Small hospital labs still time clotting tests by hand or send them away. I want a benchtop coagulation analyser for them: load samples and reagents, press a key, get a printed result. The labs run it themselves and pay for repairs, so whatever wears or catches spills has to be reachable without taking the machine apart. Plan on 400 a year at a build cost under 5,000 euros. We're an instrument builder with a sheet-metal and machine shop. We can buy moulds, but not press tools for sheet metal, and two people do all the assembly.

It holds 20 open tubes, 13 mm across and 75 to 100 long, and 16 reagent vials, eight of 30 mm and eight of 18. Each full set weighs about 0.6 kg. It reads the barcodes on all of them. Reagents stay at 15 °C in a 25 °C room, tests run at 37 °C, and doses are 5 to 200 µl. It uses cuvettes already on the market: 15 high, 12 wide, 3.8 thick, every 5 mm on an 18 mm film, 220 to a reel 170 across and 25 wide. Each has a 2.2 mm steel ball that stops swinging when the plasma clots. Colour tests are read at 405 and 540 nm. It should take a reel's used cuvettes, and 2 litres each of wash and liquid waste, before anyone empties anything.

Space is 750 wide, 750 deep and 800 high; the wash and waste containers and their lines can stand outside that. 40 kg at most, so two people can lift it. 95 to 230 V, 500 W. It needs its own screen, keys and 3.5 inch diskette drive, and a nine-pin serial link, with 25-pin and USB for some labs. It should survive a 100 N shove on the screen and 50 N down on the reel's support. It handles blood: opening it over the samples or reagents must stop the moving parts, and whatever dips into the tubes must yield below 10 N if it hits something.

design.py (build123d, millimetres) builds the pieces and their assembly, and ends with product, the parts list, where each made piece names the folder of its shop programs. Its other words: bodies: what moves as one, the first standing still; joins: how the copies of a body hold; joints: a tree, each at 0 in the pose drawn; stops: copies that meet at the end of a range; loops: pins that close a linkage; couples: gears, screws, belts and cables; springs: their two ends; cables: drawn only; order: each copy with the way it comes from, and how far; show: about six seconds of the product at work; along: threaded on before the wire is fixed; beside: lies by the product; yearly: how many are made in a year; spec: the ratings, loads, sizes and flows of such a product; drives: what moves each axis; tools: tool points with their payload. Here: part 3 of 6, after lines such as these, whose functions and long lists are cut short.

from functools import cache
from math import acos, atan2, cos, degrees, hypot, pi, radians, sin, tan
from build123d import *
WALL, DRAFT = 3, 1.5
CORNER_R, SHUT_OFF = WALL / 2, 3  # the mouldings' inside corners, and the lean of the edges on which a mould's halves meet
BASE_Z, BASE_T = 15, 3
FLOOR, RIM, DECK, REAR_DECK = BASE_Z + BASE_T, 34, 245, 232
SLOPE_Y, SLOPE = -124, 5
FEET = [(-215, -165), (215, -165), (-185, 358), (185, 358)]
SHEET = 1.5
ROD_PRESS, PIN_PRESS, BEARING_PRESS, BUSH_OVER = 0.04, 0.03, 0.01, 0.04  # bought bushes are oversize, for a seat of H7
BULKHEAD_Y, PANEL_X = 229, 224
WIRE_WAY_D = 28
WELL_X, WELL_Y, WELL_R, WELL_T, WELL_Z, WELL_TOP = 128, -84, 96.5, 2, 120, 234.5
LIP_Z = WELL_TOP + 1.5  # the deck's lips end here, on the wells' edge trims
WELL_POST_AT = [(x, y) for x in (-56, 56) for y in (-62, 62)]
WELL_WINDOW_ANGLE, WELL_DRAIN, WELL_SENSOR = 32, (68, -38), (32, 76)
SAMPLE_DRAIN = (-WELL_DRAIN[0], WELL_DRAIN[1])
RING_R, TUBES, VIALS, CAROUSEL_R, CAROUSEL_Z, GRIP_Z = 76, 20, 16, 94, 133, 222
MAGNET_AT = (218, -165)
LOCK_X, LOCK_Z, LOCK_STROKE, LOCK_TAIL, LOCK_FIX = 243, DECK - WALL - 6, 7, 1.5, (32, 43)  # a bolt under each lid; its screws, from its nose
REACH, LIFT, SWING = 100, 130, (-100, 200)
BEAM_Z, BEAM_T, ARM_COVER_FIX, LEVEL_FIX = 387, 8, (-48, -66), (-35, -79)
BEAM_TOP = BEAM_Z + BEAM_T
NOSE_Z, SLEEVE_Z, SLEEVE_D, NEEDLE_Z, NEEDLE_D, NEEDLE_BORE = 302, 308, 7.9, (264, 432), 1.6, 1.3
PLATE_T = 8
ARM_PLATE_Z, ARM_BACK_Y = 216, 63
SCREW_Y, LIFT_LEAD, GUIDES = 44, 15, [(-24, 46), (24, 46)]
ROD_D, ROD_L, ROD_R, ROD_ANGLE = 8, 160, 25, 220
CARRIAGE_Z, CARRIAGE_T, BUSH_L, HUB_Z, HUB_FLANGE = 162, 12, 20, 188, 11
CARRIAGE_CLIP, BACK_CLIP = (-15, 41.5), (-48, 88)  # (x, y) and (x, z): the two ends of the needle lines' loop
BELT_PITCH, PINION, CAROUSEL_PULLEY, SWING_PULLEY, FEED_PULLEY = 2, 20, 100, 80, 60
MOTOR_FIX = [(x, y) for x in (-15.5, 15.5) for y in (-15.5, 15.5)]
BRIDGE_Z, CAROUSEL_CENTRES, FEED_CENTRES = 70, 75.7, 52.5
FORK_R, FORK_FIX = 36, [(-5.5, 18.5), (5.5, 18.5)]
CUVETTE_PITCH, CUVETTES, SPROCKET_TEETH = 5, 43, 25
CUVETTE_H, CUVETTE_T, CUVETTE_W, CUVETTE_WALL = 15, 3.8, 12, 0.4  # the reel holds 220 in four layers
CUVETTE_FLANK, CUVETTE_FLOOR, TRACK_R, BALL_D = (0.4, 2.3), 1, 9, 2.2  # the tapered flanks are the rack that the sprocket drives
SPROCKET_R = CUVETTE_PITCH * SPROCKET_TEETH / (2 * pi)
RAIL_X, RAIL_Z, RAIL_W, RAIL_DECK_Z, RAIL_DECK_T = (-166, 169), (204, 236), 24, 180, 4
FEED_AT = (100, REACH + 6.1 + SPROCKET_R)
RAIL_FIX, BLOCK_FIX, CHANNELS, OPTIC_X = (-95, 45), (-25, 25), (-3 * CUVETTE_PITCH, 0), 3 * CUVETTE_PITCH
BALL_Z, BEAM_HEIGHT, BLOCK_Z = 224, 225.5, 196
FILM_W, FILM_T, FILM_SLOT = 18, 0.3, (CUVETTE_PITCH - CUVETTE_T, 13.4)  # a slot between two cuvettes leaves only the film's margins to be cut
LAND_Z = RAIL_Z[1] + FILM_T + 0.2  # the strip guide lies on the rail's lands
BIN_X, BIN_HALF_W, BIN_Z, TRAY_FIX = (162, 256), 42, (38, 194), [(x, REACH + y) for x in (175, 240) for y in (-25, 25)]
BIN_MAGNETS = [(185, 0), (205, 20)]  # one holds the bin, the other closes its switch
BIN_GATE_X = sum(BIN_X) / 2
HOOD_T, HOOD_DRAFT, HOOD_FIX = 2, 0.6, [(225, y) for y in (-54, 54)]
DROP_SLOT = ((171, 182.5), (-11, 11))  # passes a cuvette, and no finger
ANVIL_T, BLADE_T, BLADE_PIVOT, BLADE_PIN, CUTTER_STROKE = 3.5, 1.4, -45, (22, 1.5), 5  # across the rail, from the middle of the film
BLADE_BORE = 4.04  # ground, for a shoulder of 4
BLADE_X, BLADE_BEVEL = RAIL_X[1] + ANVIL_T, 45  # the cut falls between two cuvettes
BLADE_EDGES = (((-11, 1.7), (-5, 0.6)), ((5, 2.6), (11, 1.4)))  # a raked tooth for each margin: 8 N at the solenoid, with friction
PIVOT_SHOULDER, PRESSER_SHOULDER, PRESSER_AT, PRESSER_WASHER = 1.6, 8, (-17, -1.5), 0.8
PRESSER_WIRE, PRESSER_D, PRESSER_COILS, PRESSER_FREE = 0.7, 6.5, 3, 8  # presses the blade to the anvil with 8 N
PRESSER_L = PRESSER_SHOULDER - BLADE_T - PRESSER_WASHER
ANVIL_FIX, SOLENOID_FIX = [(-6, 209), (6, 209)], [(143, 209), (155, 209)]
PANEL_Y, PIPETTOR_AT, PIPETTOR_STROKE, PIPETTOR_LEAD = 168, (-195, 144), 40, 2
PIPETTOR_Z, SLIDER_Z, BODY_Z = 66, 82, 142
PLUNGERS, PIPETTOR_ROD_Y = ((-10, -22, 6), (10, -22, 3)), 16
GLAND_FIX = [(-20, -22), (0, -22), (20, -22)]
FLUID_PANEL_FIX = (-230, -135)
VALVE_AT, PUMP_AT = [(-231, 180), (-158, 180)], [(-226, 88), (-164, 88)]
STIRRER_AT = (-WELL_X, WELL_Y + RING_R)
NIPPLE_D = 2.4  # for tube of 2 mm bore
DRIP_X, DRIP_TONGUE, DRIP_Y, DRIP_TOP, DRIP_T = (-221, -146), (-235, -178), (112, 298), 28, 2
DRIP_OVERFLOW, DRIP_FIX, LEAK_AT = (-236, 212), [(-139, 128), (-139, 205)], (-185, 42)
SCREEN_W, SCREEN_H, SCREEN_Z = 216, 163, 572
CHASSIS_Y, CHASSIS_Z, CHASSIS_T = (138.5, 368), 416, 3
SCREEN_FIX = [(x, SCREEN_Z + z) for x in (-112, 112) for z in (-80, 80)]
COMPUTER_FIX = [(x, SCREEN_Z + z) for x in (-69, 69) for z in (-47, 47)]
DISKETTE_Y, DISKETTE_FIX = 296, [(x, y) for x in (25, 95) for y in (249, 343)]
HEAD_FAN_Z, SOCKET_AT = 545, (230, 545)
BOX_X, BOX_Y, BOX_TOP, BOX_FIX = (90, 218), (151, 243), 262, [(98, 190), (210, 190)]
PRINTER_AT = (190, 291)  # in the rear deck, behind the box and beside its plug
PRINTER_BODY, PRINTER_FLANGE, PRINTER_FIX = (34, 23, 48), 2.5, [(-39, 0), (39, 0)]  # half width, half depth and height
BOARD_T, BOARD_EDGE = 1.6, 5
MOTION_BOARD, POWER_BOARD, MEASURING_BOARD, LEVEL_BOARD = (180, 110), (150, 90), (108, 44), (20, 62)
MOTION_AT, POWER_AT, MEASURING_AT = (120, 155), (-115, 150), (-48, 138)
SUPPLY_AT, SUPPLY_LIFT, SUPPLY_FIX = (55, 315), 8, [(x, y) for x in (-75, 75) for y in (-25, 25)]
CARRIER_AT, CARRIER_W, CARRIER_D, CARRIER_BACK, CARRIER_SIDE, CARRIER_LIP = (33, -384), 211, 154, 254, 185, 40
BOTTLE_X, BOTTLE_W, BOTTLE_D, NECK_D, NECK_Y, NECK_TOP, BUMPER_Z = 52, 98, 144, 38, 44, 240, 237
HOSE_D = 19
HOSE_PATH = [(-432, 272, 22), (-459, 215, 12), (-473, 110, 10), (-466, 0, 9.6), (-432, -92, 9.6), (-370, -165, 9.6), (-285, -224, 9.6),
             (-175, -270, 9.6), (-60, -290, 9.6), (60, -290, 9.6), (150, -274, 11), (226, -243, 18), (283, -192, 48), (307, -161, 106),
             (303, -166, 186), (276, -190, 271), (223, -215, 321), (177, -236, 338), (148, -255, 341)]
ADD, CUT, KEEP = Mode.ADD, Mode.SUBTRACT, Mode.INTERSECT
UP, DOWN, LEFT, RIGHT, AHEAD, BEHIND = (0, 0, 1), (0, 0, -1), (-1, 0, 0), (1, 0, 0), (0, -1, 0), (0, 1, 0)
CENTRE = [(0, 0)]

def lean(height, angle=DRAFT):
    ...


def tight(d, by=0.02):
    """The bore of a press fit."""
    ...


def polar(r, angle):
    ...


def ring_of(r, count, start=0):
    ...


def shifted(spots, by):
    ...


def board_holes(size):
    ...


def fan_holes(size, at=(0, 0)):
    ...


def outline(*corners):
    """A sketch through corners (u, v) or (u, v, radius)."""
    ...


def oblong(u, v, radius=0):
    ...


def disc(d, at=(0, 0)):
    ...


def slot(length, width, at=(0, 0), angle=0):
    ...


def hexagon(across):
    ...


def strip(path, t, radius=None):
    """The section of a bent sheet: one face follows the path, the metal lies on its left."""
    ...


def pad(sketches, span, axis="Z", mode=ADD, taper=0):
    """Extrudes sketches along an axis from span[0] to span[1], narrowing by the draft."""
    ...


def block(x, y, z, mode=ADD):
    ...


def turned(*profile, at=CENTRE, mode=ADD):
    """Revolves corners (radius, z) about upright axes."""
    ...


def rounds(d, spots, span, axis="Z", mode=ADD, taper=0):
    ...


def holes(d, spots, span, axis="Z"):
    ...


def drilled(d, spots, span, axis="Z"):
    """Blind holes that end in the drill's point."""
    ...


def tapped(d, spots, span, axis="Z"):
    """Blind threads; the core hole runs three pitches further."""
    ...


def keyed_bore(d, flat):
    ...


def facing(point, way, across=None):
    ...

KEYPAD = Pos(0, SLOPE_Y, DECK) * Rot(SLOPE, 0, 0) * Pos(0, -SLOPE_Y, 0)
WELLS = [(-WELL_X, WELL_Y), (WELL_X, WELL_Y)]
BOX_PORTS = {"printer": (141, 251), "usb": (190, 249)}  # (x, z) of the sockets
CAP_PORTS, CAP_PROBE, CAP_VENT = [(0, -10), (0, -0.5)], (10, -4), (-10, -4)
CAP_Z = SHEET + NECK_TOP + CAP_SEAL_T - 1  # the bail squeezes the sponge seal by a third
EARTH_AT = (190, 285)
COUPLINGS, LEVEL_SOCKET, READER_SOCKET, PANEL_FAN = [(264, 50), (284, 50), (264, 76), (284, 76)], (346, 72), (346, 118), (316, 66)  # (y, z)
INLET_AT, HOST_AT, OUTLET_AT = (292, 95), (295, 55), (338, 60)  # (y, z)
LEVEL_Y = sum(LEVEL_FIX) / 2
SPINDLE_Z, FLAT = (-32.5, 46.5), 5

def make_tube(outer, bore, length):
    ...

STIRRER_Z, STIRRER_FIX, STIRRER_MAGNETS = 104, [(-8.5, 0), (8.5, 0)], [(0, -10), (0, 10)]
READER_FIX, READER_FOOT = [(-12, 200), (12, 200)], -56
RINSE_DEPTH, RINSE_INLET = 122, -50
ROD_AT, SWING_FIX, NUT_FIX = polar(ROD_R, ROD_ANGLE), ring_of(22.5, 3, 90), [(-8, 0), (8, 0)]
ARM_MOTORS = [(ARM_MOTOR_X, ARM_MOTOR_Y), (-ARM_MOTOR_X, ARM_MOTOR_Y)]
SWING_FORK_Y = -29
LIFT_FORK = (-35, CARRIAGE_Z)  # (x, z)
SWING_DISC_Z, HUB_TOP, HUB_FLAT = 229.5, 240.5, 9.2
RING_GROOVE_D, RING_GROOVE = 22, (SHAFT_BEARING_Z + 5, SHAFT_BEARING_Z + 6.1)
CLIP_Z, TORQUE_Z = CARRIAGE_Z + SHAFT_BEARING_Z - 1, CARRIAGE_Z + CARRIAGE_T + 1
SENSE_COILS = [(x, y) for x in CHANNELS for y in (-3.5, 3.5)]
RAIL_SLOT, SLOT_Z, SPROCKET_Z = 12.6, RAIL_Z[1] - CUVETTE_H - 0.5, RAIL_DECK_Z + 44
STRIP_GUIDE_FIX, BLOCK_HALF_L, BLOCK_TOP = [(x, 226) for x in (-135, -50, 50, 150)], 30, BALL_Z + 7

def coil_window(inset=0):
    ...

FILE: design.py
def rail_channel(width=RAIL_SLOT, flare=1.7):
    """The way of the cuvettes or their film, flared where the strip comes in from the reel."""
    half = [(RAIL_X[0] - 14, width / 2 + flare, 5.5), (RAIL_X[0], width / 2 + flare), (RAIL_X[0] + 12, width / 2), (RAIL_X[1] + 8, width / 2, 5.5)]
    return outline(*half, *[(x, -y, *r) for x, y, *r in half[::-1]])


def film_channel():
    return rail_channel(FILM_W + 0.6, 0.7)


def guide_rebate():
    """Clears the strip guide's bend."""
    return oblong((RAIL_X[0] - 8, RAIL_X[1] + 8), (-RAIL_W, 1 - RAIL_W / 2), 5.5)


def make_rail():
    """Lies along x, with y = 0 on the strip's middle."""
    half = RAIL_W / 2
    with BuildPart() as rail:
        block(RAIL_X, (-half, half), (RAIL_Z[0], LAND_Z))
        pad(film_channel(), (RAIL_Z[1], LAND_Z), mode=CUT)
        pad(guide_rebate(), (LAND_Z - 1, LAND_Z), mode=CUT)
        pad(rail_channel(), (SLOT_Z, RAIL_Z[1]), mode=CUT)
        block((FEED_AT[0] - 19, FEED_AT[0] + 19), (0, half), (SPROCKET_Z - 1, LAND_Z), CUT)
        tapped(4, [(x, 0) for x in RAIL_FIX], (RAIL_Z[0], RAIL_Z[0] + 9.5))
        tapped(3, [(x, 0) for x in BLOCK_FIX], (RAIL_Z[0], RAIL_Z[0] + 9.5))
        pad(coil_window(), (RAIL_Z[0], SLOT_Z), mode=CUT)
        holes(3.8, [(x, BALL_Z) for x in CHANNELS], (-half, half), "Y")
        holes(2.4, [(OPTIC_X, BEAM_HEIGHT)], (-half, half), "Y")  # the beam passes between the ball and the surface of 150 microlitres
        holes(3, STRIP_GUIDE_FIX, (-half, 0), "Y")
        tapped(3, SOLENOID_FIX, (half, half - 7), "Y")
        tapped(3, ANVIL_FIX, (RAIL_X[1], RAIL_X[1] - 7), "X")
    return rail.part


def make_strip_guide():
    """Roofs the film from the rail's inlet to the anvil, with a window for the needle."""
    half, low, tongue = RAIL_W / 2, STRIP_GUIDE_FIX[0][1] - 5, (-FILM_W / 2 - 0.3, FILM_W / 2 + 0.3)
    start = (RAIL_X[0] + 4, LAND_Z)
    with BuildPart() as guide:
        pad(strip([*shifted([polar(7, 155)], start), start, (BLADE_X - 0.3, LAND_Z)], 1), tongue, "Y")
        pad(strip([(-half, low), (-half, LAND_Z), (half, LAND_Z)], 1), (start[0] + 5, RAIL_X[1] - 1), "X")
        pad(oblong((-BLOCK_HALF_L - 2, BLOCK_HALF_L + 2), (low - 5, BLOCK_TOP + 0.5), 1), (-half - 1, -half), "Y", CUT)
        pad(oblong((-28, 28), (-RAIL_SLOT / 2, RAIL_SLOT / 2), 3), (LAND_Z, LAND_Z + 1), mode=CUT)
        holes(3.4, STRIP_GUIDE_FIX, (-half - 1, -half), "Y")
    return guide.part


ANVIL_HOLES, ANVIL_WINDOW, COUNTERSINK_D = shifted(ANVIL_FIX, (0, -RAIL_Z[1])), FILM_W / 2 + 1, 6.72


def anvil_outline(seat=0):
    """x runs across the strip, and the film's margins lie on y = seat; the blade bears on the posts at both sides of them."""
    half, gap, low, floor, post = RAIL_W / 2, RAIL_SLOT / 2 + 0.2, RAIL_Z[0] - RAIL_Z[1], SLOT_Z - RAIL_Z[1] - 0.2, ANVIL_WINDOW
    return outline((-half, low, 2), (half, low, 2), (half, -7), (post + 7, -4, 1), (post + 7, 5, 1), (post, 5), (post, seat), (gap, seat), (gap, floor, 1), (-gap, floor, 1),
                   (-gap, seat), (-post, seat), (-post, 5), (BLADE_PIVOT - 5, 5, 4), (BLADE_PIVOT - 5, -6, 4))


def make_anvil():
    """Stands across the rail's end."""
    sunk = (COUNTERSINK_D - 3.4) / 2
    with BuildPart() as anvil:
        pad(anvil_outline(), (0, ANVIL_T))
        turned((0, 0), (1.7, 0), (1.7, ANVIL_T - sunk), (COUNTERSINK_D / 2, ANVIL_T), (0, ANVIL_T), at=ANVIL_HOLES, mode=CUT)
        holes(3, [(BLADE_PIVOT, 0), PRESSER_AT], (0, ANVIL_T))
    return anvil.part


def blade_blank():
    (near, tooth), (heel, far), tail = *BLADE_EDGES, BLADE_PIN[0] + 5
    x, y = PRESSER_AT
    drop = CUTTER_STROKE * (x - BLADE_PIVOT) / (BLADE_PIN[0] - BLADE_PIVOT)
    plate = outline((BLADE_PIVOT - 5, -5, 4), (x + 4.5, -6.5, 2), (x + 4.5, near[1]), near, tooth, (tooth[0] + 1, heel[1]), heel, far,
                    (far[0] + 3, far[1]), (far[0] + 5, -2), (tail, -2, 1), (tail, 5, 1), (BLADE_PIVOT - 5, 5, 4))
    return plate - slot(3.4, 2.2, BLADE_PIN) - slot(4.6 + drop, 4.4, (x, y + drop / 2), 90)


def make_blade():
    """Shears each used cuvette off the film, so that it drops into the bin alone; z = 0 runs on the anvil."""
    rise = BLADE_T / tan(radians(BLADE_BEVEL))
    with BuildPart() as blade:
        pad(blade_blank(), (0, BLADE_T))
        for (x0, y0), (x1, y1) in BLADE_EDGES:
            bevel = Plane((x0, y0, 0), z_dir=(x1 - x0, y1 - y0, 0), x_dir=(y0 - y1, x1 - x0, 0))
            extrude(bevel * outline((0, 0), (rise, BLADE_T), (0, BLADE_T)), hypot(x1 - x0, y1 - y0), dir=bevel.z_dir, mode=CUT)
        holes(BLADE_BORE, [(BLADE_PIVOT, 0)], (0, BLADE_T))
    return blade.part


def make_blade_spring():
    return make_tube(PRESSER_D, PRESSER_D - 2 * PRESSER_WIRE, PRESSER_L)


def make_coil_holder():
    """Keeps the metal back from the sensing coils."""
    with BuildPart() as holder:
        pad(coil_window(0.1), (BLOCK_Z, SLOT_Z - 0.3))
        holes(5.1, SENSE_COILS, (BLOCK_Z, SLOT_Z))
    return holder.part


def make_measuring_block():
    half, wide = RAIL_W / 2 + 0.1, 26
    with BuildPart() as saddle:
        block((-BLOCK_HALF_L, BLOCK_HALF_L), (-wide, wide), (BLOCK_Z, BLOCK_TOP))
        block((-BLOCK_HALF_L, BLOCK_HALF_L), (-half, half), (RAIL_Z[0], BLOCK_TOP), CUT)
        holes(3.4, [(x, 0) for x in BLOCK_FIX], (BLOCK_Z, RAIL_Z[0]))
        pad(coil_window(), (BLOCK_Z, RAIL_Z[0]), mode=CUT)
        holes(10.1, [(x, BALL_Z) for x in CHANNELS], (-wide, wide), "Y")
        holes(5.1, [(OPTIC_X, BEAM_HEIGHT)], (-wide, wide), "Y")
    return saddle.part


def make_sprocket():
    root, tip = SPROCKET_R - 0.5, SPROCKET_R + 1.8
    flank = [(root - 0.5, 1.3), (SPROCKET_R, 0.85), (SPROCKET_R + 1, 0.6), (tip, 0.3)]
    with BuildPart() as sprocket:
        pad(disc(2 * root), (0, 3))
        tooth = outline(*flank, *[(x, -y) for x, y in flank[::-1]])
        pad([Rot(0, 0, 360 * (k + 0.5) / SPROCKET_TEETH) * tooth for k in range(SPROCKET_TEETH)], (0, 3))
        pad(keyed_bore(12.2, FLAT + 0.1), (0, 3), mode=CUT)
    return sprocket.part


@cache
def bin_form(inset):
    with BuildPart() as form:
        pad(oblong((BIN_X[0] + inset, BIN_X[1] - inset), (inset - BIN_HALF_W, BIN_HALF_W - inset), 8 - inset), (BIN_Z[1], BIN_Z[0] + inset), taper=1)
        fillet(form.faces().sort_by(Axis.Z)[0].edges(), 3.5 - inset)
    return form.part


def make_waste_bin():
    """The grip's lip is higher than the cover's opening, so the bin goes in one way only; a magnet holds it on its steel tray."""
    x, top = BIN_X[1] + 14, BIN_Z[1]
    with BuildPart() as tub:
        add(bin_form(0))
        pad(oblong((BIN_X[1] - 1, x), (-25, 25)), (top - 2, top))
        pad(oblong((x - 2, x), (-25, 25)), (top, top + 9), taper=1)
        add(bin_form(2), mode=CUT)
        rounds(13.4, BIN_MAGNETS, (BIN_Z[0] + 2, BIN_Z[0] + 4.6), taper=2)
        holes(tight(10, 0.2), BIN_MAGNETS, (BIN_Z[0], BIN_Z[0] + 3))
    return tub.part


def make_bin_tray():
    z, rear = BIN_Z[0] - SHEET, BIN_X[0] + lean(BIN_Z[1] - BIN_Z[0] - 12, 1) - SHEET
    with BuildPart() as tray:
        pad(strip([(-41.5, z + 13.5), (-41.5, z), (41.5, z), (41.5, z + 13.5)], SHEET), (rear + 3.2, 256), "X")
        pad(strip([(rear, z + 13.5), (rear, z), (256, z)], SHEET), (-30, 30), "Y")
        holes(4.2, shifted(TRAY_FIX, (0, -REACH)), (z, z + SHEET))
        holes(14, BIN_MAGNETS[1:], (z, z + SHEET))  # lets the field through to the bin's switch
        pad(oblong((BIN_GATE_X - 6, BIN_X[1] + 10), (-5, 5), 4), (z, z + SHEET), mode=CUT)  # the scar of the bin's gate runs in this slot
    return tray.part


HOOD_TOP, HOOD_NOTCH_Z = BIN_Z[1] + 1.5 + HOOD_T, FLOOR + 10


@cache
def hood_form(inset):
    """The outside of the bin guard, or with its wall as inset the room in it, which is open toward the cover."""
    grow, end = lean(HOOD_TOP - FLOOR, HOOD_DRAFT) + 1 + HOOD_T - inset, BIN_X[1] + (10 if inset else -0.5)
    x, y, r = BIN_X[0] - grow, BIN_HALF_W + grow, 10 - inset
    with BuildPart() as form:
        pad(outline((x, -y, r), (end, -y), (end, y), (x, y, r)), (FLOOR, HOOD_TOP - inset), taper=HOOD_DRAFT)
        if inset:
            pad(Pos(x, BIN_MAGNETS[1][1]) * oblong((-40, 5), (-7, 7)), (FLOOR, HOOD_NOTCH_Z), taper=SHUT_OFF)  # for the switch's wires
    return form.part


def make_bin_guard():
    """Shuts the bin's bay off from the cutter and the cabinet; four fins lead each cuvette into the slot."""
    lip, top = DROP_SLOT[0][1], RAIL_Z[0] + 7
    with BuildPart() as guard:
        add(hood_form(0))
        pad([slot(24, 14, (x, y * (1 - 5 / abs(y))), 90) for x, y in HOOD_FIX], (FLOOR, FLOOR + HOOD_T))
        with BuildPart():
            pad([oblong((lip - 1, lip + 9), (y - 0.8, y + 0.8)) for y in range(-6, 7, 4)], (HOOD_TOP, top), taper=HOOD_DRAFT)
            pad(outline((lip, HOOD_TOP), (lip + 10, HOOD_TOP), (lip + 10, top), (lip + 6, top)), (-10, 10), "Y", KEEP)
        pad(Pos(BIN_X[0] - 4.5, BIN_MAGNETS[1][1]) * oblong((-1, 1), (-4, 4)), (HOOD_NOTCH_Z, HOOD_NOTCH_Z + 3), taper=1)  # a land for the gate
        add(hood_form(HOOD_T), mode=CUT)
        pad(oblong(*DROP_SLOT, 1), (HOOD_TOP - HOOD_T, HOOD_TOP), mode=CUT)
        holes(4.5, HOOD_FIX, (FLOOR, FLOOR + HOOD_T))
    return guard.part


# ---------------------------------------------------------------- pipettor, about its lead screw

PANEL_FACE = PANEL_Y - PIPETTOR_AT[1]
PLATE_FIX, BODY_FIX = [(-8, PIPETTOR_Z + 4), (8, PIPETTOR_Z + 4)], [(-15, BODY_Z + 35), (15, BODY_Z + 35)]
PIPETTOR_FORK, BODY_H = (28, SLIDER_Z + 6), 64
CHAMBERS, CHAMBER_H, SEAL_SEAT, SEAL_ROOM = (6.5, 4.5), 52, 3.3, 2.6


def unit_screws(at):
    return shifted([(0, -15), (0, 15)], at)


def make_fluid_panel():
    span = (0, PLATE_T)
    with BuildPart() as panel:
        pad(oblong((-244, -124), (FLOOR, 215)), span, "Y")
        pad(oblong((DRIP_X[0] - 2.5, DRIP_X[1] + 1), (0, DRIP_TOP + 5), 5.5), span, "Y", CUT)  # arch over the drip tray
        holes(4.5, shifted(PLATE_FIX + BODY_FIX, (PIPETTOR_AT[0], 0)), span, "Y")
        holes(3, [(PIPETTOR_AT[0] + PIPETTOR_FORK[0] + v, PIPETTOR_FORK[1] + u) for u, v in FORK_FIX], span, "Y")
        holes(3, [spot for at in VALVE_AT + PUMP_AT for spot in unit_screws(at)] + [LEAK_AT], span, "Y")
        holes(20, [(-142, 45)], span, "Y")
        tapped(4, [(x, PLATE_T / 2) for x in FLUID_PANEL_FIX], (FLOOR, FLOOR + 10))
    return panel.part


def make_pipettor_plate():
    span = (0, PLATE_T)
    with BuildPart() as plate:
        pad(outline((-24, -24, 4), (24, -24, 4), (24, PANEL_FACE), (-24, PANEL_FACE)), span)
        holes(22.1, CENTRE, span)
        holes(3.4, MOTOR_FIX, span)
        holes(tight(6, PIN_PRESS), [(0, PIPETTOR_ROD_Y)], span)
        tapped(4, [(x, z - PIPETTOR_Z) for x, z in PLATE_FIX], (PANEL_FACE, PANEL_FACE - 9.5), "Y")
    return plate.part


def make_slider():
    span, fin = (0, 12), PANEL_FACE - 7
    with BuildPart() as slider:
        pad(outline((-16, -28, 4), (16, -28, 4), (16, fin - 1, 3.5), (35, fin - 1), (35, fin + 1), (12, fin + 1, 3.5), (8, 22.5, 3), (-16, 22.5, 6)), span)
        holes(10.3, CENTRE, span)
        holes(3, NUT_FIX + [(x, y) for x, y, d in PLUNGERS], span)
        holes(8, [(0, PIPETTOR_ROD_Y)], span)
    return slider.part


def make_slider_bush():
    """Its ends are the stops of the stroke."""
    return make_tube(8 + PIN_PRESS, 6.06, BODY_Z - PIPETTOR_Z - PLATE_T - PIPETTOR_STROKE)


def make_plunger(d):
    """z = 0 lies on the slider; the large one has a shoulder there, the small one a lock nut."""
    top, r = BODY_Z + 10 - SLIDER_Z - 12, d / 2 - 0.01
    neck = [(1.5, -1), (1.15, -1), (1.15, 0), (r, 0)] if d > 3 else [(1.5, 4), (r, 4)]
    with BuildPart() as plunger:
        turned((0, -9), (1.2, -9), (1.5, -8.7), *neck, (r, top - 0.5), (r - 0.5, top), (0, top))
    return plunger.part


def make_large_plunger():
    return make_plunger(PLUNGERS[0][2])


def make_small_plunger():
    return make_plunger(PLUNGERS[1][2])


def make_pipettor_body():
    with BuildPart() as body:
        block((-25, 25), (-32, PANEL_FACE), (0, BODY_H))
        for (x, y, d), bore in zip(PLUNGERS, CHAMBERS):
            holes(d + SEAL_SEAT, [(x, y)], (0, SEAL_ROOM))  # for an O-ring of 2 mm cord
            drilled(bore, [(x, y)], (0, CHAMBER_H))
            holes(2, [(x, y)], (CHAMBER_H, BODY_H))
            tapped(5, [(x, y)], (BODY_H, BODY_H - 6))
        drilled(6, [(0, PIPETTOR_ROD_Y)], (0, 12))
        tapped(3, GLAND_FIX, (0, 8.5))
        tapped(4, [(x, z - BODY_Z) for x, z in BODY_FIX], (PANEL_FACE, PANEL_FACE - 10), "Y")
    return body.part


def make_gland():
    with BuildPart() as gland:
        pad(oblong((-25, 25), (-31, -13), 3), (0, SHEET))
        for x, y, d in PLUNGERS:
            holes(d + 0.6, [(x, y)], (0, SHEET))
        holes(3.4, GLAND_FIX, (0, SHEET))
    return gland.part


# ---------------------------------------------------------------- bought parts

def make_button_screw(d, length):
    with BuildPart() as screw:
        turned((0, -length), (0.4 * d, -length), (d / 2, 0.1 * d - length), (d / 2, 0), (0.95 * d, 0), (0.95 * d, 0.1 * d), (0.75 * d, 0.38 * d), (0.42 * d, 0.55 * d), (0, 0.55 * d))
        pad(hexagon(0.62 * d), (0.2 * d, d), mode=CUT)
    return screw.part


def make_cap_screw(d, length):
    head = {4: 7, 6: 10}[d] / 2
    with BuildPart() as screw:
        turned((0, -length), (0.4 * d, -length), (d / 2, 0.1 * d - length), (d / 2, 0), (head, 0), (head, d), (0, d))
        pad(hexagon(0.78 * d), (0.45 * d, d), mode=CUT)
    return screw.part


def make_tapping_screw(length, d=2.9):
    with BuildPart() as screw:
        turned((0, -length), (0.1 * d, -length), (d / 2, 0.8 * d - length), (d / 2, 0), (0.95 * d, 0), (0.95 * d, 0.48 * d), (0.63 * d, 0.83 * d), (0, 0.83 * d))
        pad([Rot(0, 0, a) * oblong((-d / 2, d / 2), (-0.1 * d, 0.1 * d)) for a in (0, 90)], (0.4 * d, d), mode=CUT)
    return screw.part


def make_set_screw(d, length):
    with BuildPart() as screw:
        turned((0, -length), (0.38 * d, -length), (d / 2, 0.12 * d - length), (d / 2, 0), (0, 0))
        pad(hexagon(d / 2), (-d / 2, 0), mode=CUT)
    return screw.part


def make_cone_screw(d, length):
    with BuildPart() as screw:
        turned((0, -length), (0.2, -length), (d / 2, d / 2 - 0.2 - length), (d / 2, 0), (0, 0))
        pad(hexagon(d / 2), (-d / 2, 0), mode=CUT)
    return screw.part


def make_countersunk_screw():
    with BuildPart() as screw:
        turned((0, -8), (1.2, -8), (1.5, -7.7), (1.5, 1.5 - COUNTERSINK_D / 2), (COUNTERSINK_D / 2, 0), (0, 0))
        pad(hexagon(2), (-1.1, 0), mode=CUT)
    return screw.part


def make_shoulder_screw(shoulder):
    with BuildPart() as screw:
        turned((0, -shoulder - 4.5), (1.5, -shoulder - 4.5), (1.5, -shoulder), (2, -shoulder), (2, 0), (3.5, 0), (3.5, 1.8), (0, 1.8))
        block((-0.4, 0.4), (-4, 4), (0.9, 1.8), CUT)
    return screw.part

def make_supply_pillar():
    with BuildPart() as pillar:
        pad(hexagon(7), (0, SUPPLY_LIFT))
        rounds(4, CENTRE, (SUPPLY_LIFT, SUPPLY_LIFT + 5.5))
        holes(4, CENTRE, (0, 6.5))
    return pillar.part


def make_pillar():
    with BuildPart() as pillar:
        pad(hexagon(5.5), (0, DECK - WALL - ARM_PLATE_Z - PLATE_T))
        rounds(3, CENTRE, (-6, 0))
    return pillar.part


LUG_T, LUG_END = 0.8, (14, 0, 1.7)


def make_ring_lug():
    with BuildPart() as lug:
        pad(disc(8) + oblong((0, 8), (-1.5, 1.5)) - disc(4.3), (0, LUG_T))
        rounds(3.3, [LUG_END[1:]], (7, LUG_END[0]), "X")
    return lug.part


CLIP_LANES = {"tube": (0, 8.1, 2.4), "wire": (0, 5.6, 2.4)}


def make_line_clip():
    """The lines pass along x."""
    with BuildPart() as clip:
        block((-3, 3), (-3, 3.3), (0, 1))
        pad(oblong((3.3, 10), (0, 4.8), 0.4) - oblong((4.2, 9.1), (1, 3.8)), (-3, 3), "X")
        block((-3, 3), (3, 4), (0, 1))
        holes(3.2, CENTRE, (0, 1))
    return clip.part


def make_edge_trim():
    """Its crown is squeezed 0.3 by the deck."""
    r, top = WELL_R, WELL_TOP - WELL_Z
    crown = LIP_Z + 0.3 - WELL_Z
    with BuildPart() as trim:
        turned((r - 1, top - 6), (r, top - 6), (r, top), (r + WELL_T, top), (r + WELL_T, top - 6), (r + WELL_T + 1, top - 6), (r + WELL_T + 1, crown), (r - 1, crown))
    return trim.part


def make_bumper():
    with BuildPart() as bumper:
        turned((0, -3), (8.4, -3), (10, 0), (0, 0))
    return bumper.part


def make_solenoid():
    """Stands on the plunger's axis, with its flange on the rail's side."""
    y, top = RAIL_W / 2 - BLADE_PIN[0], RAIL_Z[1] - 8
    spots = shifted(SOLENOID_FIX, (-BLADE_X - BLADE_T / 2, 0))
    with BuildPart() as solenoid:
        block((-10, 10), (y, -y), (top - 28, top))
        block((spots[0][0] - 5, -10), (y, y + SHEET), (RAIL_Z[0], RAIL_Z[0] + 10))
        holes(3.4, spots, (y, y + SHEET), "Y")
        holes(8.2, CENTRE, (top - 18 - CUTTER_STROKE, top - 2))
        holes(7.1, CENTRE, (top - 2, top))
    return solenoid.part


def make_armature():
    top, pin = RAIL_Z[1] - 8, RAIL_Z[1] + BLADE_PIN[1]
    with BuildPart() as plunger:
        rounds(8, CENTRE, (top - 18, top - 2))
        rounds(7, CENTRE, (top - 2, pin + 3))
        block((-1, 1), (-4, 4), (pin - 5, pin + 3), CUT)
        holes(tight(2), [(0, pin)], (-4, 4), "X")
    return plunger.part


def make_lid_lock():
    """z = 0 is its nose; its top bears on the deck, and its tail is screwed to two bosses."""
    with BuildPart() as lock:
        block((-7, 7), (-6, 6), (-26, 0))
        block((-5, 5), (-LOCK_TAIL - SHEET, -LOCK_TAIL), (-LOCK_FIX[1] - 5, -26))
        holes(3.2, [(0, -back) for back in LOCK_FIX], (-6, 0), "Y")
        holes(6.2, CENTRE, (-16 - LOCK_STROKE, -2))
        holes(4.1, CENTRE, (-2, 0))
    return lock.part


def make_lock_bolt():
    with BuildPart() as bolt:
        turned((0, -16 - LOCK_STROKE), (3, -16 - LOCK_STROKE), (3, -2 - LOCK_STROKE), (2, -2 - LOCK_STROKE), (2, 1.2), (1.2, 2), (0, 2))
    return bolt.part


def make_leak_sensor():
    """z = 0 lies on the fluid panel; its electrodes end 0.5 over the drip tray's floor."""
    with BuildPart() as sensor:
        block((-6, 6), (-5, 5), (0, 2))
        block((-6, 6), (-13, -5), (0, 6))
        rounds(1.5, [(-3, 3), (3, 3)], (-13, FLOOR + DRIP_T + 0.5 - LEAK_AT[1]), "Y")
        holes(3.4, CENTRE, (0, 2))
    return sensor.part


def make_union():
    with BuildPart() as union:
        rounds(5, CENTRE, (0, 20))
        for z in (0, 8, 16):
            pad(hexagon(6), (z, z + 4))
        holes(NEEDLE_D, CENTRE, (0, 20))
    return union.part


def make_clinch_nut(d):
    with BuildPart() as nut:
        shank, body, high = {3: (2.1, 3.15, 1.5), 4: (2.7, 3.95, 2)}[d]
        turned((d / 2, -0.9), (shank, -0.9), (shank, 0), (body, 0), (body, high), (d / 2, high))
    return nut.part


def make_nut(d):
    with BuildPart() as nut:
        across, high = {3: (5.5, 2.4), 4: (7, 3.2), 8: (13, 4), 12: (18, 6)}[d]
        pad(hexagon(across), (0, high))
        holes(d, CENTRE, (0, high))
    return nut.part


def make_pin(d, length):
    with BuildPart() as pin:
        turned((0, 0), (d / 2 - 0.3, 0), (d / 2, 0.3), (d / 2, length - 0.3), (d / 2 - 0.3, length), (0, length))
    return pin.part


def make_inner_ring(bore, outside, width):
    return make_tube(bore + 0.32 * (outside - bore), bore, width)


def make_outer_ring(bore, outside, width):
    seal, land = (bore + 0.32 * (outside - bore)) / 2 + 0.1, (outside - 0.32 * (outside - bore)) / 2
    with BuildPart() as ring:
        turned((seal, 0.3), (land, 0.3), (land, 0), (outside / 2, 0), (outside / 2, width), (land, width), (land, width - 0.3), (seal, width - 0.3))
    return ring.part


def make_circlip():
    with BuildPart() as clip:
        pad(disc(15) - disc(11.5) - oblong((-1, 1), (0, 8)), (0, 1))
    return clip.part


def make_spiral_ring():
    with BuildPart() as ring:
        pad(disc(RING_GROOVE_D) - disc(18.8) - oblong((-1, 1), (0, 12)), (0, 1))
    return ring.part


def make_o_ring(bore):
    with BuildPart() as ring:
        Torus(bore / 2 + 1, 1)
    return ring.part


def make_foot():
    with BuildPart() as foot:
        turned((0, 0), (12, 0, 2), (15, BASE_Z), (2, BASE_Z), (2, BASE_Z + 8), (0, BASE_Z + 8))
    return foot.part


def make_stator():
    """NEMA 17; z = 0 is its face."""
    with BuildPart() as motor:
        with BuildSketch(Plane.XY.offset(-40)) as section:
            Rectangle(42.3, 42.3)
            chamfer(section.vertices(), 4)
        extrude(amount=40)
        rounds(22, CENTRE, (0, 2))
        block((-8, 8), (-27, -21), (-39, -32))  # keyed socket
        holes(8.2, CENTRE, (-34, 2))
        holes(3, MOTOR_FIX, (-5, 0))
    return motor.part


def make_rotor(length=24, d=5):
    with BuildPart() as rotor:
        rounds(8, CENTRE, (-33.9, 1))
        rounds(d, CENTRE, (1, length))
        if d == 5:
            block((2, 3), (-3, 3), (4, length), CUT)
    return rotor.part


def tip_radius(teeth):
    return teeth * BELT_PITCH / (2 * pi) - 0.25


def toothed(teeth, span):
    r = tip_radius(teeth)
    pad(disc(2 * r) - [disc(1.2, spot) for spot in ring_of(r - 0.15, teeth, 180 / teeth)], span)


def make_pinion():
    with BuildPart() as pinion:
        rounds(16, CENTRE, (0, 7.5))
        toothed(PINION, (7.5, 14.8))
        rounds(16, CENTRE, (14.8, 16))
        holes(5.02, CENTRE, (0, 16))
        holes(3, [(0, 4)], (0, 8), "X")
    return pinion.part


def make_pulley(teeth, bore, hub, face_holes=()):
    r = tip_radius(teeth)
    with BuildPart() as pulley:
        toothed(teeth, (1, 9))
        rounds(2 * r + 4, CENTRE, (0, 1))
        rounds(2 * r + 4, CENTRE, (9, 10))
        if hub:
            rounds(24, CENTRE, (10, 10 + hub))
        holes(bore + 0.03, CENTRE, (0, 10 + hub))
        holes(3, [(0, 10 + hub / 2 if hub else 5)], (0, 12 if hub else r), "X")
        if face_holes:
            holes(3, face_holes, (0, 10))
    return pulley.part


def make_belt(teeth, centres):
    """Runs from a pulley at the origin to a pinion on +x."""
    def loop(out):
        big, small = tip_radius(teeth) + out, tip_radius(PINION) + out
        angle = degrees(acos((big - small) / centres))
        (a, b), (c, d) = polar(big, angle), shifted([polar(small, angle)], (centres, 0))[0]
        return outline((a, b), (c, d), (c, -d), (a, -b)) + disc(2 * big) + disc(2 * small, (centres, 0))
    with BuildPart() as belt:
        pad(loop(0.8) - loop(0), (0, 6))
    return belt.part


def make_fork():
    """Its slot opens toward -y, 7 above the face that it is screwed to."""
    with BuildPart() as fork:
        block((-3, 3), (0, 14), (0, 14))
        block((-3, 3), (0, 9), (4.5, 9.5), CUT)
        block((-9, 9), (13, 22), (0, 2.5))
        holes(3.2, FORK_FIX, (0, 2.5))
    return fork.part


def make_lead_screw():
    with BuildPart() as screw:
        turned((0, FLOOR + 3), (2.5, FLOOR + 3), (2.5, FLOOR + PLATE_T), (4, FLOOR + PLATE_T), (4, ARM_PLATE_Z), (2.5, ARM_PLATE_Z), (2.5, HUB_TOP), (0, HUB_TOP))
        block((2, 3), (-3, 3), (ARM_PLATE_Z + 9, HUB_TOP), CUT)
    return screw.part


def make_lead_nut():
    with BuildPart() as nut:
        turned((4.03, -15), (5.1, -15), (5.1, 0), (11, 0), (11, 3.5), (4.03, 3.5))
        holes(3.4, NUT_FIX, (0, 3.5))
    return nut.part


def make_stop_collar():
    with BuildPart() as collar:
        turned((4.01, 0), (8, 0), (8, 8), (4.01, 8))
        holes(4, [(0, 4)], (0, 8), "X")
    return collar.part


def make_fan(size, depth, bolt=3.4):
    with BuildPart() as fan:
        pad(oblong((-size / 2, size / 2), (-size / 2, size / 2), size / 16), (0, depth))
        holes(size - 4, CENTRE, (0, depth))
        holes(bolt, fan_holes(size), (0, depth))
        rounds(0.42 * size, CENTRE, (0, depth - 1))
        pad([Rot(0, 0, a) * oblong((0, size / 2 - 1), (-1.2, 1.2)) for a in (0, 90, 180, 270)], (0, 2))
        blade = outline((0.15 * size, -0.06 * size), (0.45 * size, -0.1 * size), (0.44 * size, 0.13 * size), (0.15 * size, 0.05 * size))
        pad([Rot(0, 0, 360 * k / 7) * blade for k in range(7)], (depth / 2, depth / 2 + 1.5))
    return fan.part


def make_case(x, y, z, threads=(), span=None, axis="Z", d=3):
    """A closed unit with tapped holes."""
    with BuildPart() as case:
        block(x, y, z)
        if threads:
            holes(d, threads, span, axis)
    return case.part


def make_supply():
    with BuildPart() as supply:
        block((-107.5, 107.5), (-50, 57), (0, 62))
        block((92, 107.5), (-46, 53), (22, 62), CUT)  # terminal strip
        pad([slot(50, 4, (x, 3), 90) for x in range(-90, 71, 10)], (60, 62), mode=CUT)
        holes(4, SUPPLY_FIX, (0, 7))
    return supply.part


def make_screen():
    """10.4 inch; z = 0 is its back."""
    with BuildPart() as screen:
        block((-120, 120), (-91, 91), (0, 11.9))
        block((-SCREEN_W / 2 - 0.5, SCREEN_W / 2 + 0.5), (-SCREEN_H / 2 - 0.5, SCREEN_H / 2 + 0.5), (11.9, 14.3))
        holes(3, shifted(SCREEN_FIX, (0, -SCREEN_Z)), (0, 6))
    return screen.part


def make_computer():
    with BuildPart() as computer:
        block((-73, 73), (-51, 51), (0, BOARD_T))
        holes(3.2, shifted(COMPUTER_FIX, (0, -SCREEN_Z)), (0, BOARD_T))
        pad([oblong((x, x + 2), (-20, 20)) for x in range(-22, 23, 5)], (BOARD_T, 20))
        pad([oblong((-60, 60), (-48, -38)), oblong((-60, 60), (40, 48)), oblong((35, 62), (-28, 30))], (BOARD_T, 11))
    return computer.part


def make_diskette_drive():
    """Fits the 101.6 x 25.4 bay; its mouth faces +x."""
    with BuildPart() as drive:
        block((-13, 132), (-50.8, 50.8), (0, 25.4))
        block((120, 132), (-46, 46), (14, 18), CUT)
        holes(3, shifted(DISKETTE_FIX, (0, -DISKETTE_Y)), (0, 6))
    return drive.part


def make_printer():
    """z = 0 lies on the deck."""
    (x, y, deep), top = PRINTER_BODY, PRINTER_FLANGE
    with BuildPart() as printer:
        block((-x, x), (-y, y), (-deep, 0))
        pad(oblong((-x - 10, x + 10), (-y - 4, y + 4), 3), (0, top))
        block((-29.5, 29.5), (y - 5, y - 3), (-10, top), CUT)  # 58 mm paper
        pad(oblong((-32, 32), (-14, y - 4), 2) - oblong((-31.4, 31.4), (-13.4, y - 4.6), 1.4), (top - 1, top), mode=CUT)  # the roll's door
        holes(3.2, PRINTER_FIX, (0, top))
    return printer.part


def make_reader():
    with BuildPart() as reader:
        block((-20, 20), (-48, 0), (READER_FOOT, 16))
        block((-14, 14), (-48, -47), (-8, 8), CUT)
        pad([oblong((x, x + 1), (-20, -3)) for x in (-20, 19)], (READER_FOOT + 4, -10), mode=CUT)  # windows toward the two wells, level with the labels
        holes(3, [(x, 0) for x, z in READER_FIX], (0, -6), "Y")
    return reader.part


def make_panel_socket(ears, nose, body, deep):
    """A connector with two tapped ears; z = 0 is the panel's inner face."""
    with BuildPart() as socket:
        pad(oblong((-ears - 3.5, ears + 3.5), (-body[1] / 2, body[1] / 2), 1), (-5, 0))
        block((-body[0] / 2, body[0] / 2), (-body[1] / 2, body[1] / 2), (-deep, 0))
        holes(3, [(-ears, 0), (ears, 0)], (-5, 0))
        for x, w, h, out in nose:
            pad(oblong((x - w / 2, x + w / 2), (-h / 2, h / 2), min(2, w / 8)), (0, out))
            pad(oblong((x - w / 2 + 1, x + w / 2 - 1), (1 - h / 2, h / 2 - 1)), (0, out), mode=CUT)
    return socket.part


def make_hood_plug(half, nose):
    with BuildPart() as plug:
        pad(outline((-half, 0), (half, 0), (half, 18, 3), (7, 42, 3), (-7, 42, 3), (-half, 18, 3)), (-8, 8), "Y")
        pad(oblong((0.03 - nose / 2, nose / 2 - 0.03), (-4.47, 4.47), 2), (0, 2.5), mode=CUT)
    return plug.part


def make_round_socket():
    with BuildPart() as socket:
        turned((0, -14), (6, -14), (6, 1), (7.5, 1), (7.5, 3), (4.5, 3), (4.5, -6), (0, -6))
    return socket.part


def make_round_plug():
    with BuildPart() as plug:
        turned((0, -5), (4.5, -5), (4.5, 3), (6, 3), (6, 18), (3.5, 26), (0, 26))
    return plug.part


def make_level_plug():
    with BuildPart() as plug:
        rounds(9, CENTRE, (-5, 3))
        pad(oblong((-9, 9), (-19, 19), 4), (3, 36), taper=5)
    return plug.part


def make_coupling():
    """Inside the cabinet, a compression nut clamps the tube."""
    with BuildPart() as coupling:
        r = NIPPLE_D / 2
        turned((0.7, -14), (3.3, -14), (3.3, -8), (2.5, -8), (2.5, -7), (4, -7), (4, 0), (7, 0), (7, 5), (5.5, 5), (5.5, 18), (r, 20), (r, 24), (r + 0.2, 24), (1, 27), (0.7, 27))
    return coupling.part


def make_barb():
    with BuildPart() as barb:
        r = NIPPLE_D / 2
        turned((0, -4), (2.5, -4), (2.5, 0), (r, 0), (r, 7), (r + 0.2, 7), (1, 10), (0, 10))
        pad(hexagon(7), (0, 3))
        holes(1.4, CENTRE, (-4, 10))
    return barb.part


def make_fluid_unit(width, motor, ports):
    """A valve or pump on a flange; z = 0 lies on the panel; ports are (x, side)."""
    with BuildPart() as unit:
        pad(oblong((-width / 2, width / 2), (-19, 19), 3), (0, 3))
        block((-width / 2, width / 2), (-11, 11), (3, 20))
        rounds(motor, CENTRE, (20, 44))
        for x, side in ports:
            rounds(NIPPLE_D, [(x, 14)], (11 * side, 19 * side), "Y")
        holes(3.4, unit_screws((0, 0)), (0, 3))
    return unit.part


VALVE_PORTS, PUMP_PORTS = ((7, 1), (-7, -1), (7, -1)), ((-9, 1), (9, 1), (-9, -1), (9, -1))  # each pump head has an inlet and an outlet


def make_grommet():
    r = WIRE_WAY_D / 2
    with BuildPart() as grommet:
        turned((r - 1.5, -5), (r - 0.4, -5), (r, -4), (r, 0), (r + 2, 0), (r + 2, 1.5), (r - 1.5, 1.5, 1))
    return grommet.part


def make_wall_plug():
    with BuildPart() as plug:
        pad(oblong((-13, 13), (-11, 11), 5), (0, 28))
        turned((0, 28), (6, 28), (4.5, 46), (0, 46))
        pad([oblong((x - 0.75, x + 0.75), (-6, 0.4)) for x in (-6.35, 6.35)] + [disc(4.8, (0, 7))], (-16, 0))
    return plug.part


def make_branch(small=NIPPLE_D):
    """Pushes onto a nipple, where its O-ring seals."""
    with BuildPart() as branch:
        pad(slot(15, 6), (0, 9))
        holes(tight(NIPPLE_D, 0.06), CENTRE, (0, 5))
        rounds(small, [(-4.5, 0)], (9, 14))
        rounds(NIPPLE_D, [(4.5, 0)], (9, 14))
    return branch.part


def make_probe():
    with BuildPart() as probe:
        turned((0, -235), (2, -235), (2, -10), (2.5, -10), (2.5, 0), (3.5, 0), (3.5, 6), (0, 6))
    return probe.part


def make_mains_plug():
    with BuildPart() as plug:
        pad(oblong((-15, 15), (-11.5, 11.5)), (0, 5))
        pad(oblong((-16, 16), (-12, 12), 4), (5, 40), taper=3)
        turned((0, 40), (6, 40), (4.5, 60), (0, 60))
    return plug.part


def make_stirrer_motor():
    with BuildPart() as motor:
        turned((2.05, -15), (0, -15), (0, -50), (12.2, -50), (12.2, -19), (12.5, -19), (12.5, 0), (3.5, 0), (3.5, 2.5), (2.05, 2.5))
        holes(3, STIRRER_FIX, (-5.5, 0))
    return motor.part


def make_stirrer_shaft():
    with BuildPart() as shaft:
        rounds(4, CENTRE, (-14.9, 12))
        block((1.5, 3), (-3, 3), (4, 12), CUT)
    return shaft.part


def make_drive_coil():
    with BuildPart() as coil:
        turned((0, 0), (5, 0), (5, 13.9), (1.75, 13.9), (1.75, 19.4), (0, 19.4))
    return coil.part


def make_cuvette_strip():
    """Cuvettes hang from their film at z = 0; each has its ball on a curved track."""
    spots = [(CUVETTE_PITCH * (k - CUVETTES // 2), 0) for k in range(CUVETTES)]
    t, w, floor = CUVETTE_T / 2, CUVETTE_W / 2, CUVETTE_FLOOR - CUVETTE_H
    half = [(t - CUVETTE_FLANK[0], -w), (t, CUVETTE_FLANK[1] - w), (t, w - CUVETTE_FLANK[1]), (t - CUVETTE_FLANK[0], w)]
    plan = outline(*half, *[(-x, y) for x, y in half[::-1]])
    mouth = offset(plan, -CUVETTE_WALL, kind=Kind.INTERSECTION, mode=Mode.PRIVATE)
    with BuildPart() as cuvette:
        pad(plan, (-CUVETTE_H, 0))
        with BuildPart(mode=CUT):
            pad(mouth, (floor, 0))
            pad(disc(2 * TRACK_R, (0, floor + TRACK_R)), (-t, t), "X", KEEP)
        rounds(BALL_D, CENTRE, (floor - 0.2, floor + BALL_D))
    with BuildPart() as film:
        block((spots[0][0] - 4, spots[-1][0] + 4), (-FILM_W / 2, FILM_W / 2), (0, FILM_T))
        pad([Pos(*spot) * mouth for spot in spots], (0, FILM_T), mode=CUT)
        pad([Pos(x + CUVETTE_PITCH / 2, 0) * oblong(*((-size / 2, size / 2) for size in FILM_SLOT)) for x, y in spots[:-1]], (0, FILM_T), mode=CUT)
        add([Pos(*spot) * cuvette.solid() for spot in spots])
    return film.part


def make_bottle():
    def hull(inset):
        rows = ((inset, 4, 4, 12), (8, 0, 0, 14), (158, 0, 0, 14), (161, 1, 1, 14), (164, 0, 0, 14), (184, 2, 0.5, 16), (200, 8, 2, 19), (211, 16, 4, 22), (217 - inset, 25, 8, 22))
        return [Pos(0, 0, z) * oblong((a + inset - BOTTLE_W / 2, BOTTLE_W / 2 - a - inset), (b + inset - BOTTLE_D / 2, BOTTLE_D / 2 - b - inset), r - inset) for z, a, b, r in rows]
    with BuildPart() as bottle:
        loft(hull(0), ruled=True)
        loft(hull(1.5), ruled=True, mode=CUT)
        with BuildPart():
            pad(outline((-70.3, 195), (-69.5, 240, 20), (2, 240, 12), (14, 216), (-50, 216), (-68, 195)), (-26, 26), "X")
            pad(outline((-25, -75), (25, -75), (10, -48, 20), (10, 20), (-10, 20), (-10, -48, 20)), (190, 245), mode=KEEP)
            pad(slot(42, 12, (-30, 224)), (-26, 26), "X", CUT)
        rounds(NECK_D, [(0, NECK_Y)], (216, NECK_TOP))
        holes(32, [(0, NECK_Y)], (213, NECK_TOP))
    return bottle.part


HOSE = Edge.make_spline([Vector(*p) for p in HOSE_PATH])
HOSE_SIDE = Vector(0.6, -0.1, 0.8)


def make_hose():
    def skin(count, radii):
        rings = [Wire.make_circle(radii[k % 2], Plane(HOSE @ (k / count), (HOSE % (k / count)).cross(HOSE_SIDE), HOSE % (k / count))) for k in range(count + 1)]
        return [Face.make_surface_from_curves(a.edge(), b.edge()) for a, b in zip(rings, rings[1:])], rings[0], rings[-1]
    outer, inner = skin(2 * round(HOSE.length / 8), (HOSE_D / 2, HOSE_D / 2 - 1.3)), skin(round(HOSE.length / 20), (7.5, 7.5))
    with BuildPart() as hose:
        add(Solid(Shell([*outer[0], *inner[0], Face(outer[1], [inner[1]]), Face(outer[2], [inner[2]])])).fix(), clean=False)
    return hose.part


def make_hose_sleeve():
    with BuildPart() as sleeve:
        turned((7.5, 0), (9.3, 0), (9.3, -8), (11.5, -8), (11.5, 24), (9, 44), (7.5, 44))
    return sleeve.part


# ---------------------------------------------------------------- where things stand

def upright(spots, z, way=UP):
    return [facing((x, y, z), way) for x, y in spots]


def along_y(spots, y, way):
    return [facing((x, y, z), way, RIGHT) for x, z in spots]


def along_x(spots, x, way):
    return [facing((x, y, z), way, BEHIND) for y, z in spots]


def within(place, spots):
    return [place * spot for spot in spots]


def sideways(place, r, z):
    """A set screw's head, r out along the piece's +x."""
    return place * facing((r, 0, z), RIGHT)


REAGENT, SAMPLE = (Pos(*well, BRIDGE_Z) for well in WELLS)
FEED = Pos(*FEED_AT, RAIL_DECK_Z) * Rot(0, 0, -90)
DRIVES = {"reagent": (REAGENT, CAROUSEL_CENTRES, BASE_T), "sample": (SAMPLE, CAROUSEL_CENTRES, BASE_T), "feed": (FEED, FEED_CENTRES, RAIL_DECK_T)}
STATIONS = [place for place, centres, plate in DRIVES.values()]
COLD, WARM = (Pos(*well, WELL_Z) for well in WELLS)
HUBS = [Pos(*well, CAROUSEL_Z) for well in WELLS]
PIPETTOR, RAIL, CARRIER = Pos(*PIPETTOR_AT), Pos(0, REACH), Pos(*CARRIER_AT)
RINSE, STIRRER = Pos(0, -REACH, DECK - WALL), Pos(*STIRRER_AT, STIRRER_Z)
BLOCK = Pos(0, 0, TORQUE_Z) * Rot(0, 0, ROD_ANGLE)
PLATE_TOP = ARM_PLATE_Z + PLATE_T
MOTORS = [place * Pos(0, -centres, -plate) for place, centres, plate in DRIVES.values()] + [Pos(*spot, ARM_PLATE_Z) for spot in ARM_MOTORS]
STATORS = [place * Rot(0, 0, 180 * (k < 2)) for k, place in enumerate(MOTORS)]
PINIONS = [place * Pos(0, -centres, 2) for place, centres, plate in DRIVES.values()] + [Pos(*spot, PLATE_TOP + 0.5) for spot in ARM_MOTORS + [(0, SCREW_Y)]]
FORKS = [place * Pos(0, FORK_R) for place in STATIONS] + [
    Pos(0, SWING_FORK_Y, PLATE_TOP) * Rot(0, 0, 180), facing((LIFT_FORK[0], ARM_BACK_Y, LIFT_FORK[1]), AHEAD, UP),
    PIPETTOR * facing((PIPETTOR_FORK[0], PANEL_FACE, PIPETTOR_FORK[1]), AHEAD, DOWN)]
LIFT_NUT, PIPETTOR_NUT = Pos(0, SCREW_Y, CARRIAGE_Z + CARRIAGE_T), PIPETTOR * Pos(0, 0, SLIDER_Z) * Rot(180, 0, 0)
BUSH_Z = CARRIAGE_Z + (CARRIAGE_T - BUSH_L) / 2
STOP_COLLAR = Pos(*GUIDES[1], BUSH_Z + BUSH_L + 2) * Rot(0, 0, -90)
CAPS = [CARRIER * Pos(x, NECK_Y, CAP_Z) for x in (-BOTTLE_X, BOTTLE_X)]
DRAINS = [COLD * facing((*WELL_DRAIN, -WELL_T), DOWN), WARM * facing((*SAMPLE_DRAIN, -WELL_T), DOWN)]
BARBS = ([RINSE * facing((0, 0, -RINSE_DEPTH), DOWN), RINSE * facing((0, 10, RINSE_INLET), BEHIND), DRAINS[0]]
         + within(PIPETTOR, upright([p[:2] for p in PLUNGERS], BODY_Z + BODY_H)) + [cap * Pos(*port, 12) for cap in CAPS for port in CAP_PORTS]
         + [DRAINS[1]] + within(CAPS[0], upright(CAP_PORTS, 0, DOWN)))
VALVES, PUMPS = ([facing((x, PANEL_Y + PLATE_T, z), BEHIND, LEFT) for x, z in spots] for spots in (VALVE_AT, PUMP_AT))
BRANCHES = [unit * facing((x, 14 * side, 14), (0, side, 0), UP) for unit, (x, side) in ((VALVES[1], VALVE_PORTS[1]), (PUMPS[1], PUMP_PORTS[2]), (VALVES[1], VALVE_PORTS[2]))]
MOTION, POWER = (facing((x, BULKHEAD_Y + 8, z), BEHIND, LEFT) for x, z in (MOTION_AT, POWER_AT))
MEASURING, LEVEL = Pos(*MEASURING_AT, RAIL_DECK_Z + 3), Pos(0, LEVEL_Y, BEAM_TOP + 3)
NYLON_SPACERS = upright([(0, y) for y in LEVEL_FIX], BEAM_TOP) + within(MEASURING, upright(board_holes(MEASURING_BOARD), -3))
WINDOWS = [COLD * Rot(0, 0, -WELL_WINDOW_ANGLE), WARM * Rot(0, 0, 180 + WELL_WINDOW_ANGLE)]
WELL_SCREWS = [well * spot for well in (COLD, WARM) for spot in upright(WELL_POST_AT, WELL_T)]
NEEDLE, SOLENOID = Pos(0, -REACH), RAIL * Pos(BLADE_X + BLADE_T / 2, BLADE_PIN[0])
ANVIL, BLADE = (facing((x, REACH, RAIL_Z[1]), RIGHT, BEHIND) for x in (RAIL_X[1], BLADE_X))
PRESSER = BLADE * Pos(*PRESSER_AT)
LOCKS = [facing((side * LOCK_X, SLOPE_Y, LOCK_Z), AHEAD, RIGHT) for side in (-1, 1)]
BIN_SWITCH = RAIL * Pos(BIN_MAGNETS[1][0] + 6, BIN_MAGNETS[1][1], BIN_Z[0] - SHEET)
LEAK_SENSOR = facing((LEAK_AT[0], PANEL_Y + PLATE_T, LEAK_AT[1]), BEHIND, LEFT)
SUPPLY, PRINTER = Pos(*SUPPLY_AT, FLOOR + SUPPLY_LIFT), Pos(*PRINTER_AT, REAR_DECK)
READER_PORT = facing((SHEET - PANEL_X, *READER_SOCKET), LEFT, UP)
CLIPS = [facing((*CARRIAGE_CLIP, CARRIAGE_Z), DOWN, RIGHT), facing((BACK_CLIP[0], ARM_BACK_Y + PLATE_T, BACK_CLIP[1]), BEHIND, LEFT)]
EARTH_STUD = Pos(*EARTH_AT, FLOOR)  # washer, the inlet's lug and its own nut; then the supply's lug, a washer and a second nut
LUGS = [EARTH_STUD * Pos(0, 0, z) * Rot(0, 0, angle) for z, angle in ((0.5, 90), (4.5, 180))]
TAPE_T = 0.8  # foam tape, which the covers' seams squeeze by a quarter
PORTS_25 = [facing((BOX_PORTS["printer"][0], y, BOX_PORTS["printer"][1]), way, RIGHT) for y, way in ((BOX_Y[0] + SHEET, AHEAD), (BOX_Y[1] - SHEET, BEHIND))]
USB_PORT = facing((BOX_PORTS["usb"][0], BOX_Y[0] + SHEET, BOX_PORTS["usb"][1]), AHEAD, RIGHT)
INLET, HOST = along_x([INLET_AT, HOST_AT], PANEL_X - SHEET, RIGHT)
PRINTER_PLUG, HOST_PLUG = PORTS_25[1] * Pos(0, 0, 3.5), HOST * Pos(0, 0, 5)
HEAD_SOCKET, BOTTLE_SOCKET = facing((149, *SOCKET_AT), RIGHT), facing((1 - PANEL_X, *LEVEL_SOCKET), LEFT, BEHIND)
OUTLET, WALL_PLUG = facing((PANEL_X - 1, *OUTLET_AT), RIGHT), facing((500, 262, 11), LEFT, BEHIND)
COMPUTER = facing((0, CHASSIS_Y[0] + 8, SCREEN_Z), BEHIND, LEFT)
BAIL_X = CARRIER_W / 2
HOSE_ENDS = [facing(HOSE @ 0, -(HOSE % 0)), facing(HOSE @ 1, HOSE % 1)]
REED_SWITCHES = [KEYPAD * Pos(side * (MAGNET_AT[0] + 6), MAGNET_AT[1], -WALL * cos(radians(SLOPE))) for side in (-1, 1)]  # the magnet lies over one reed


def ears(place, half):
    return within(place, upright([(-half, 0), (half, 0)], SHEET))


# Each group goes in at one step of the assembly: its piece and its places.
FASTENERS = {
    "foot nuts": ("Clinch nut", upright(FEET, FLOOR)),
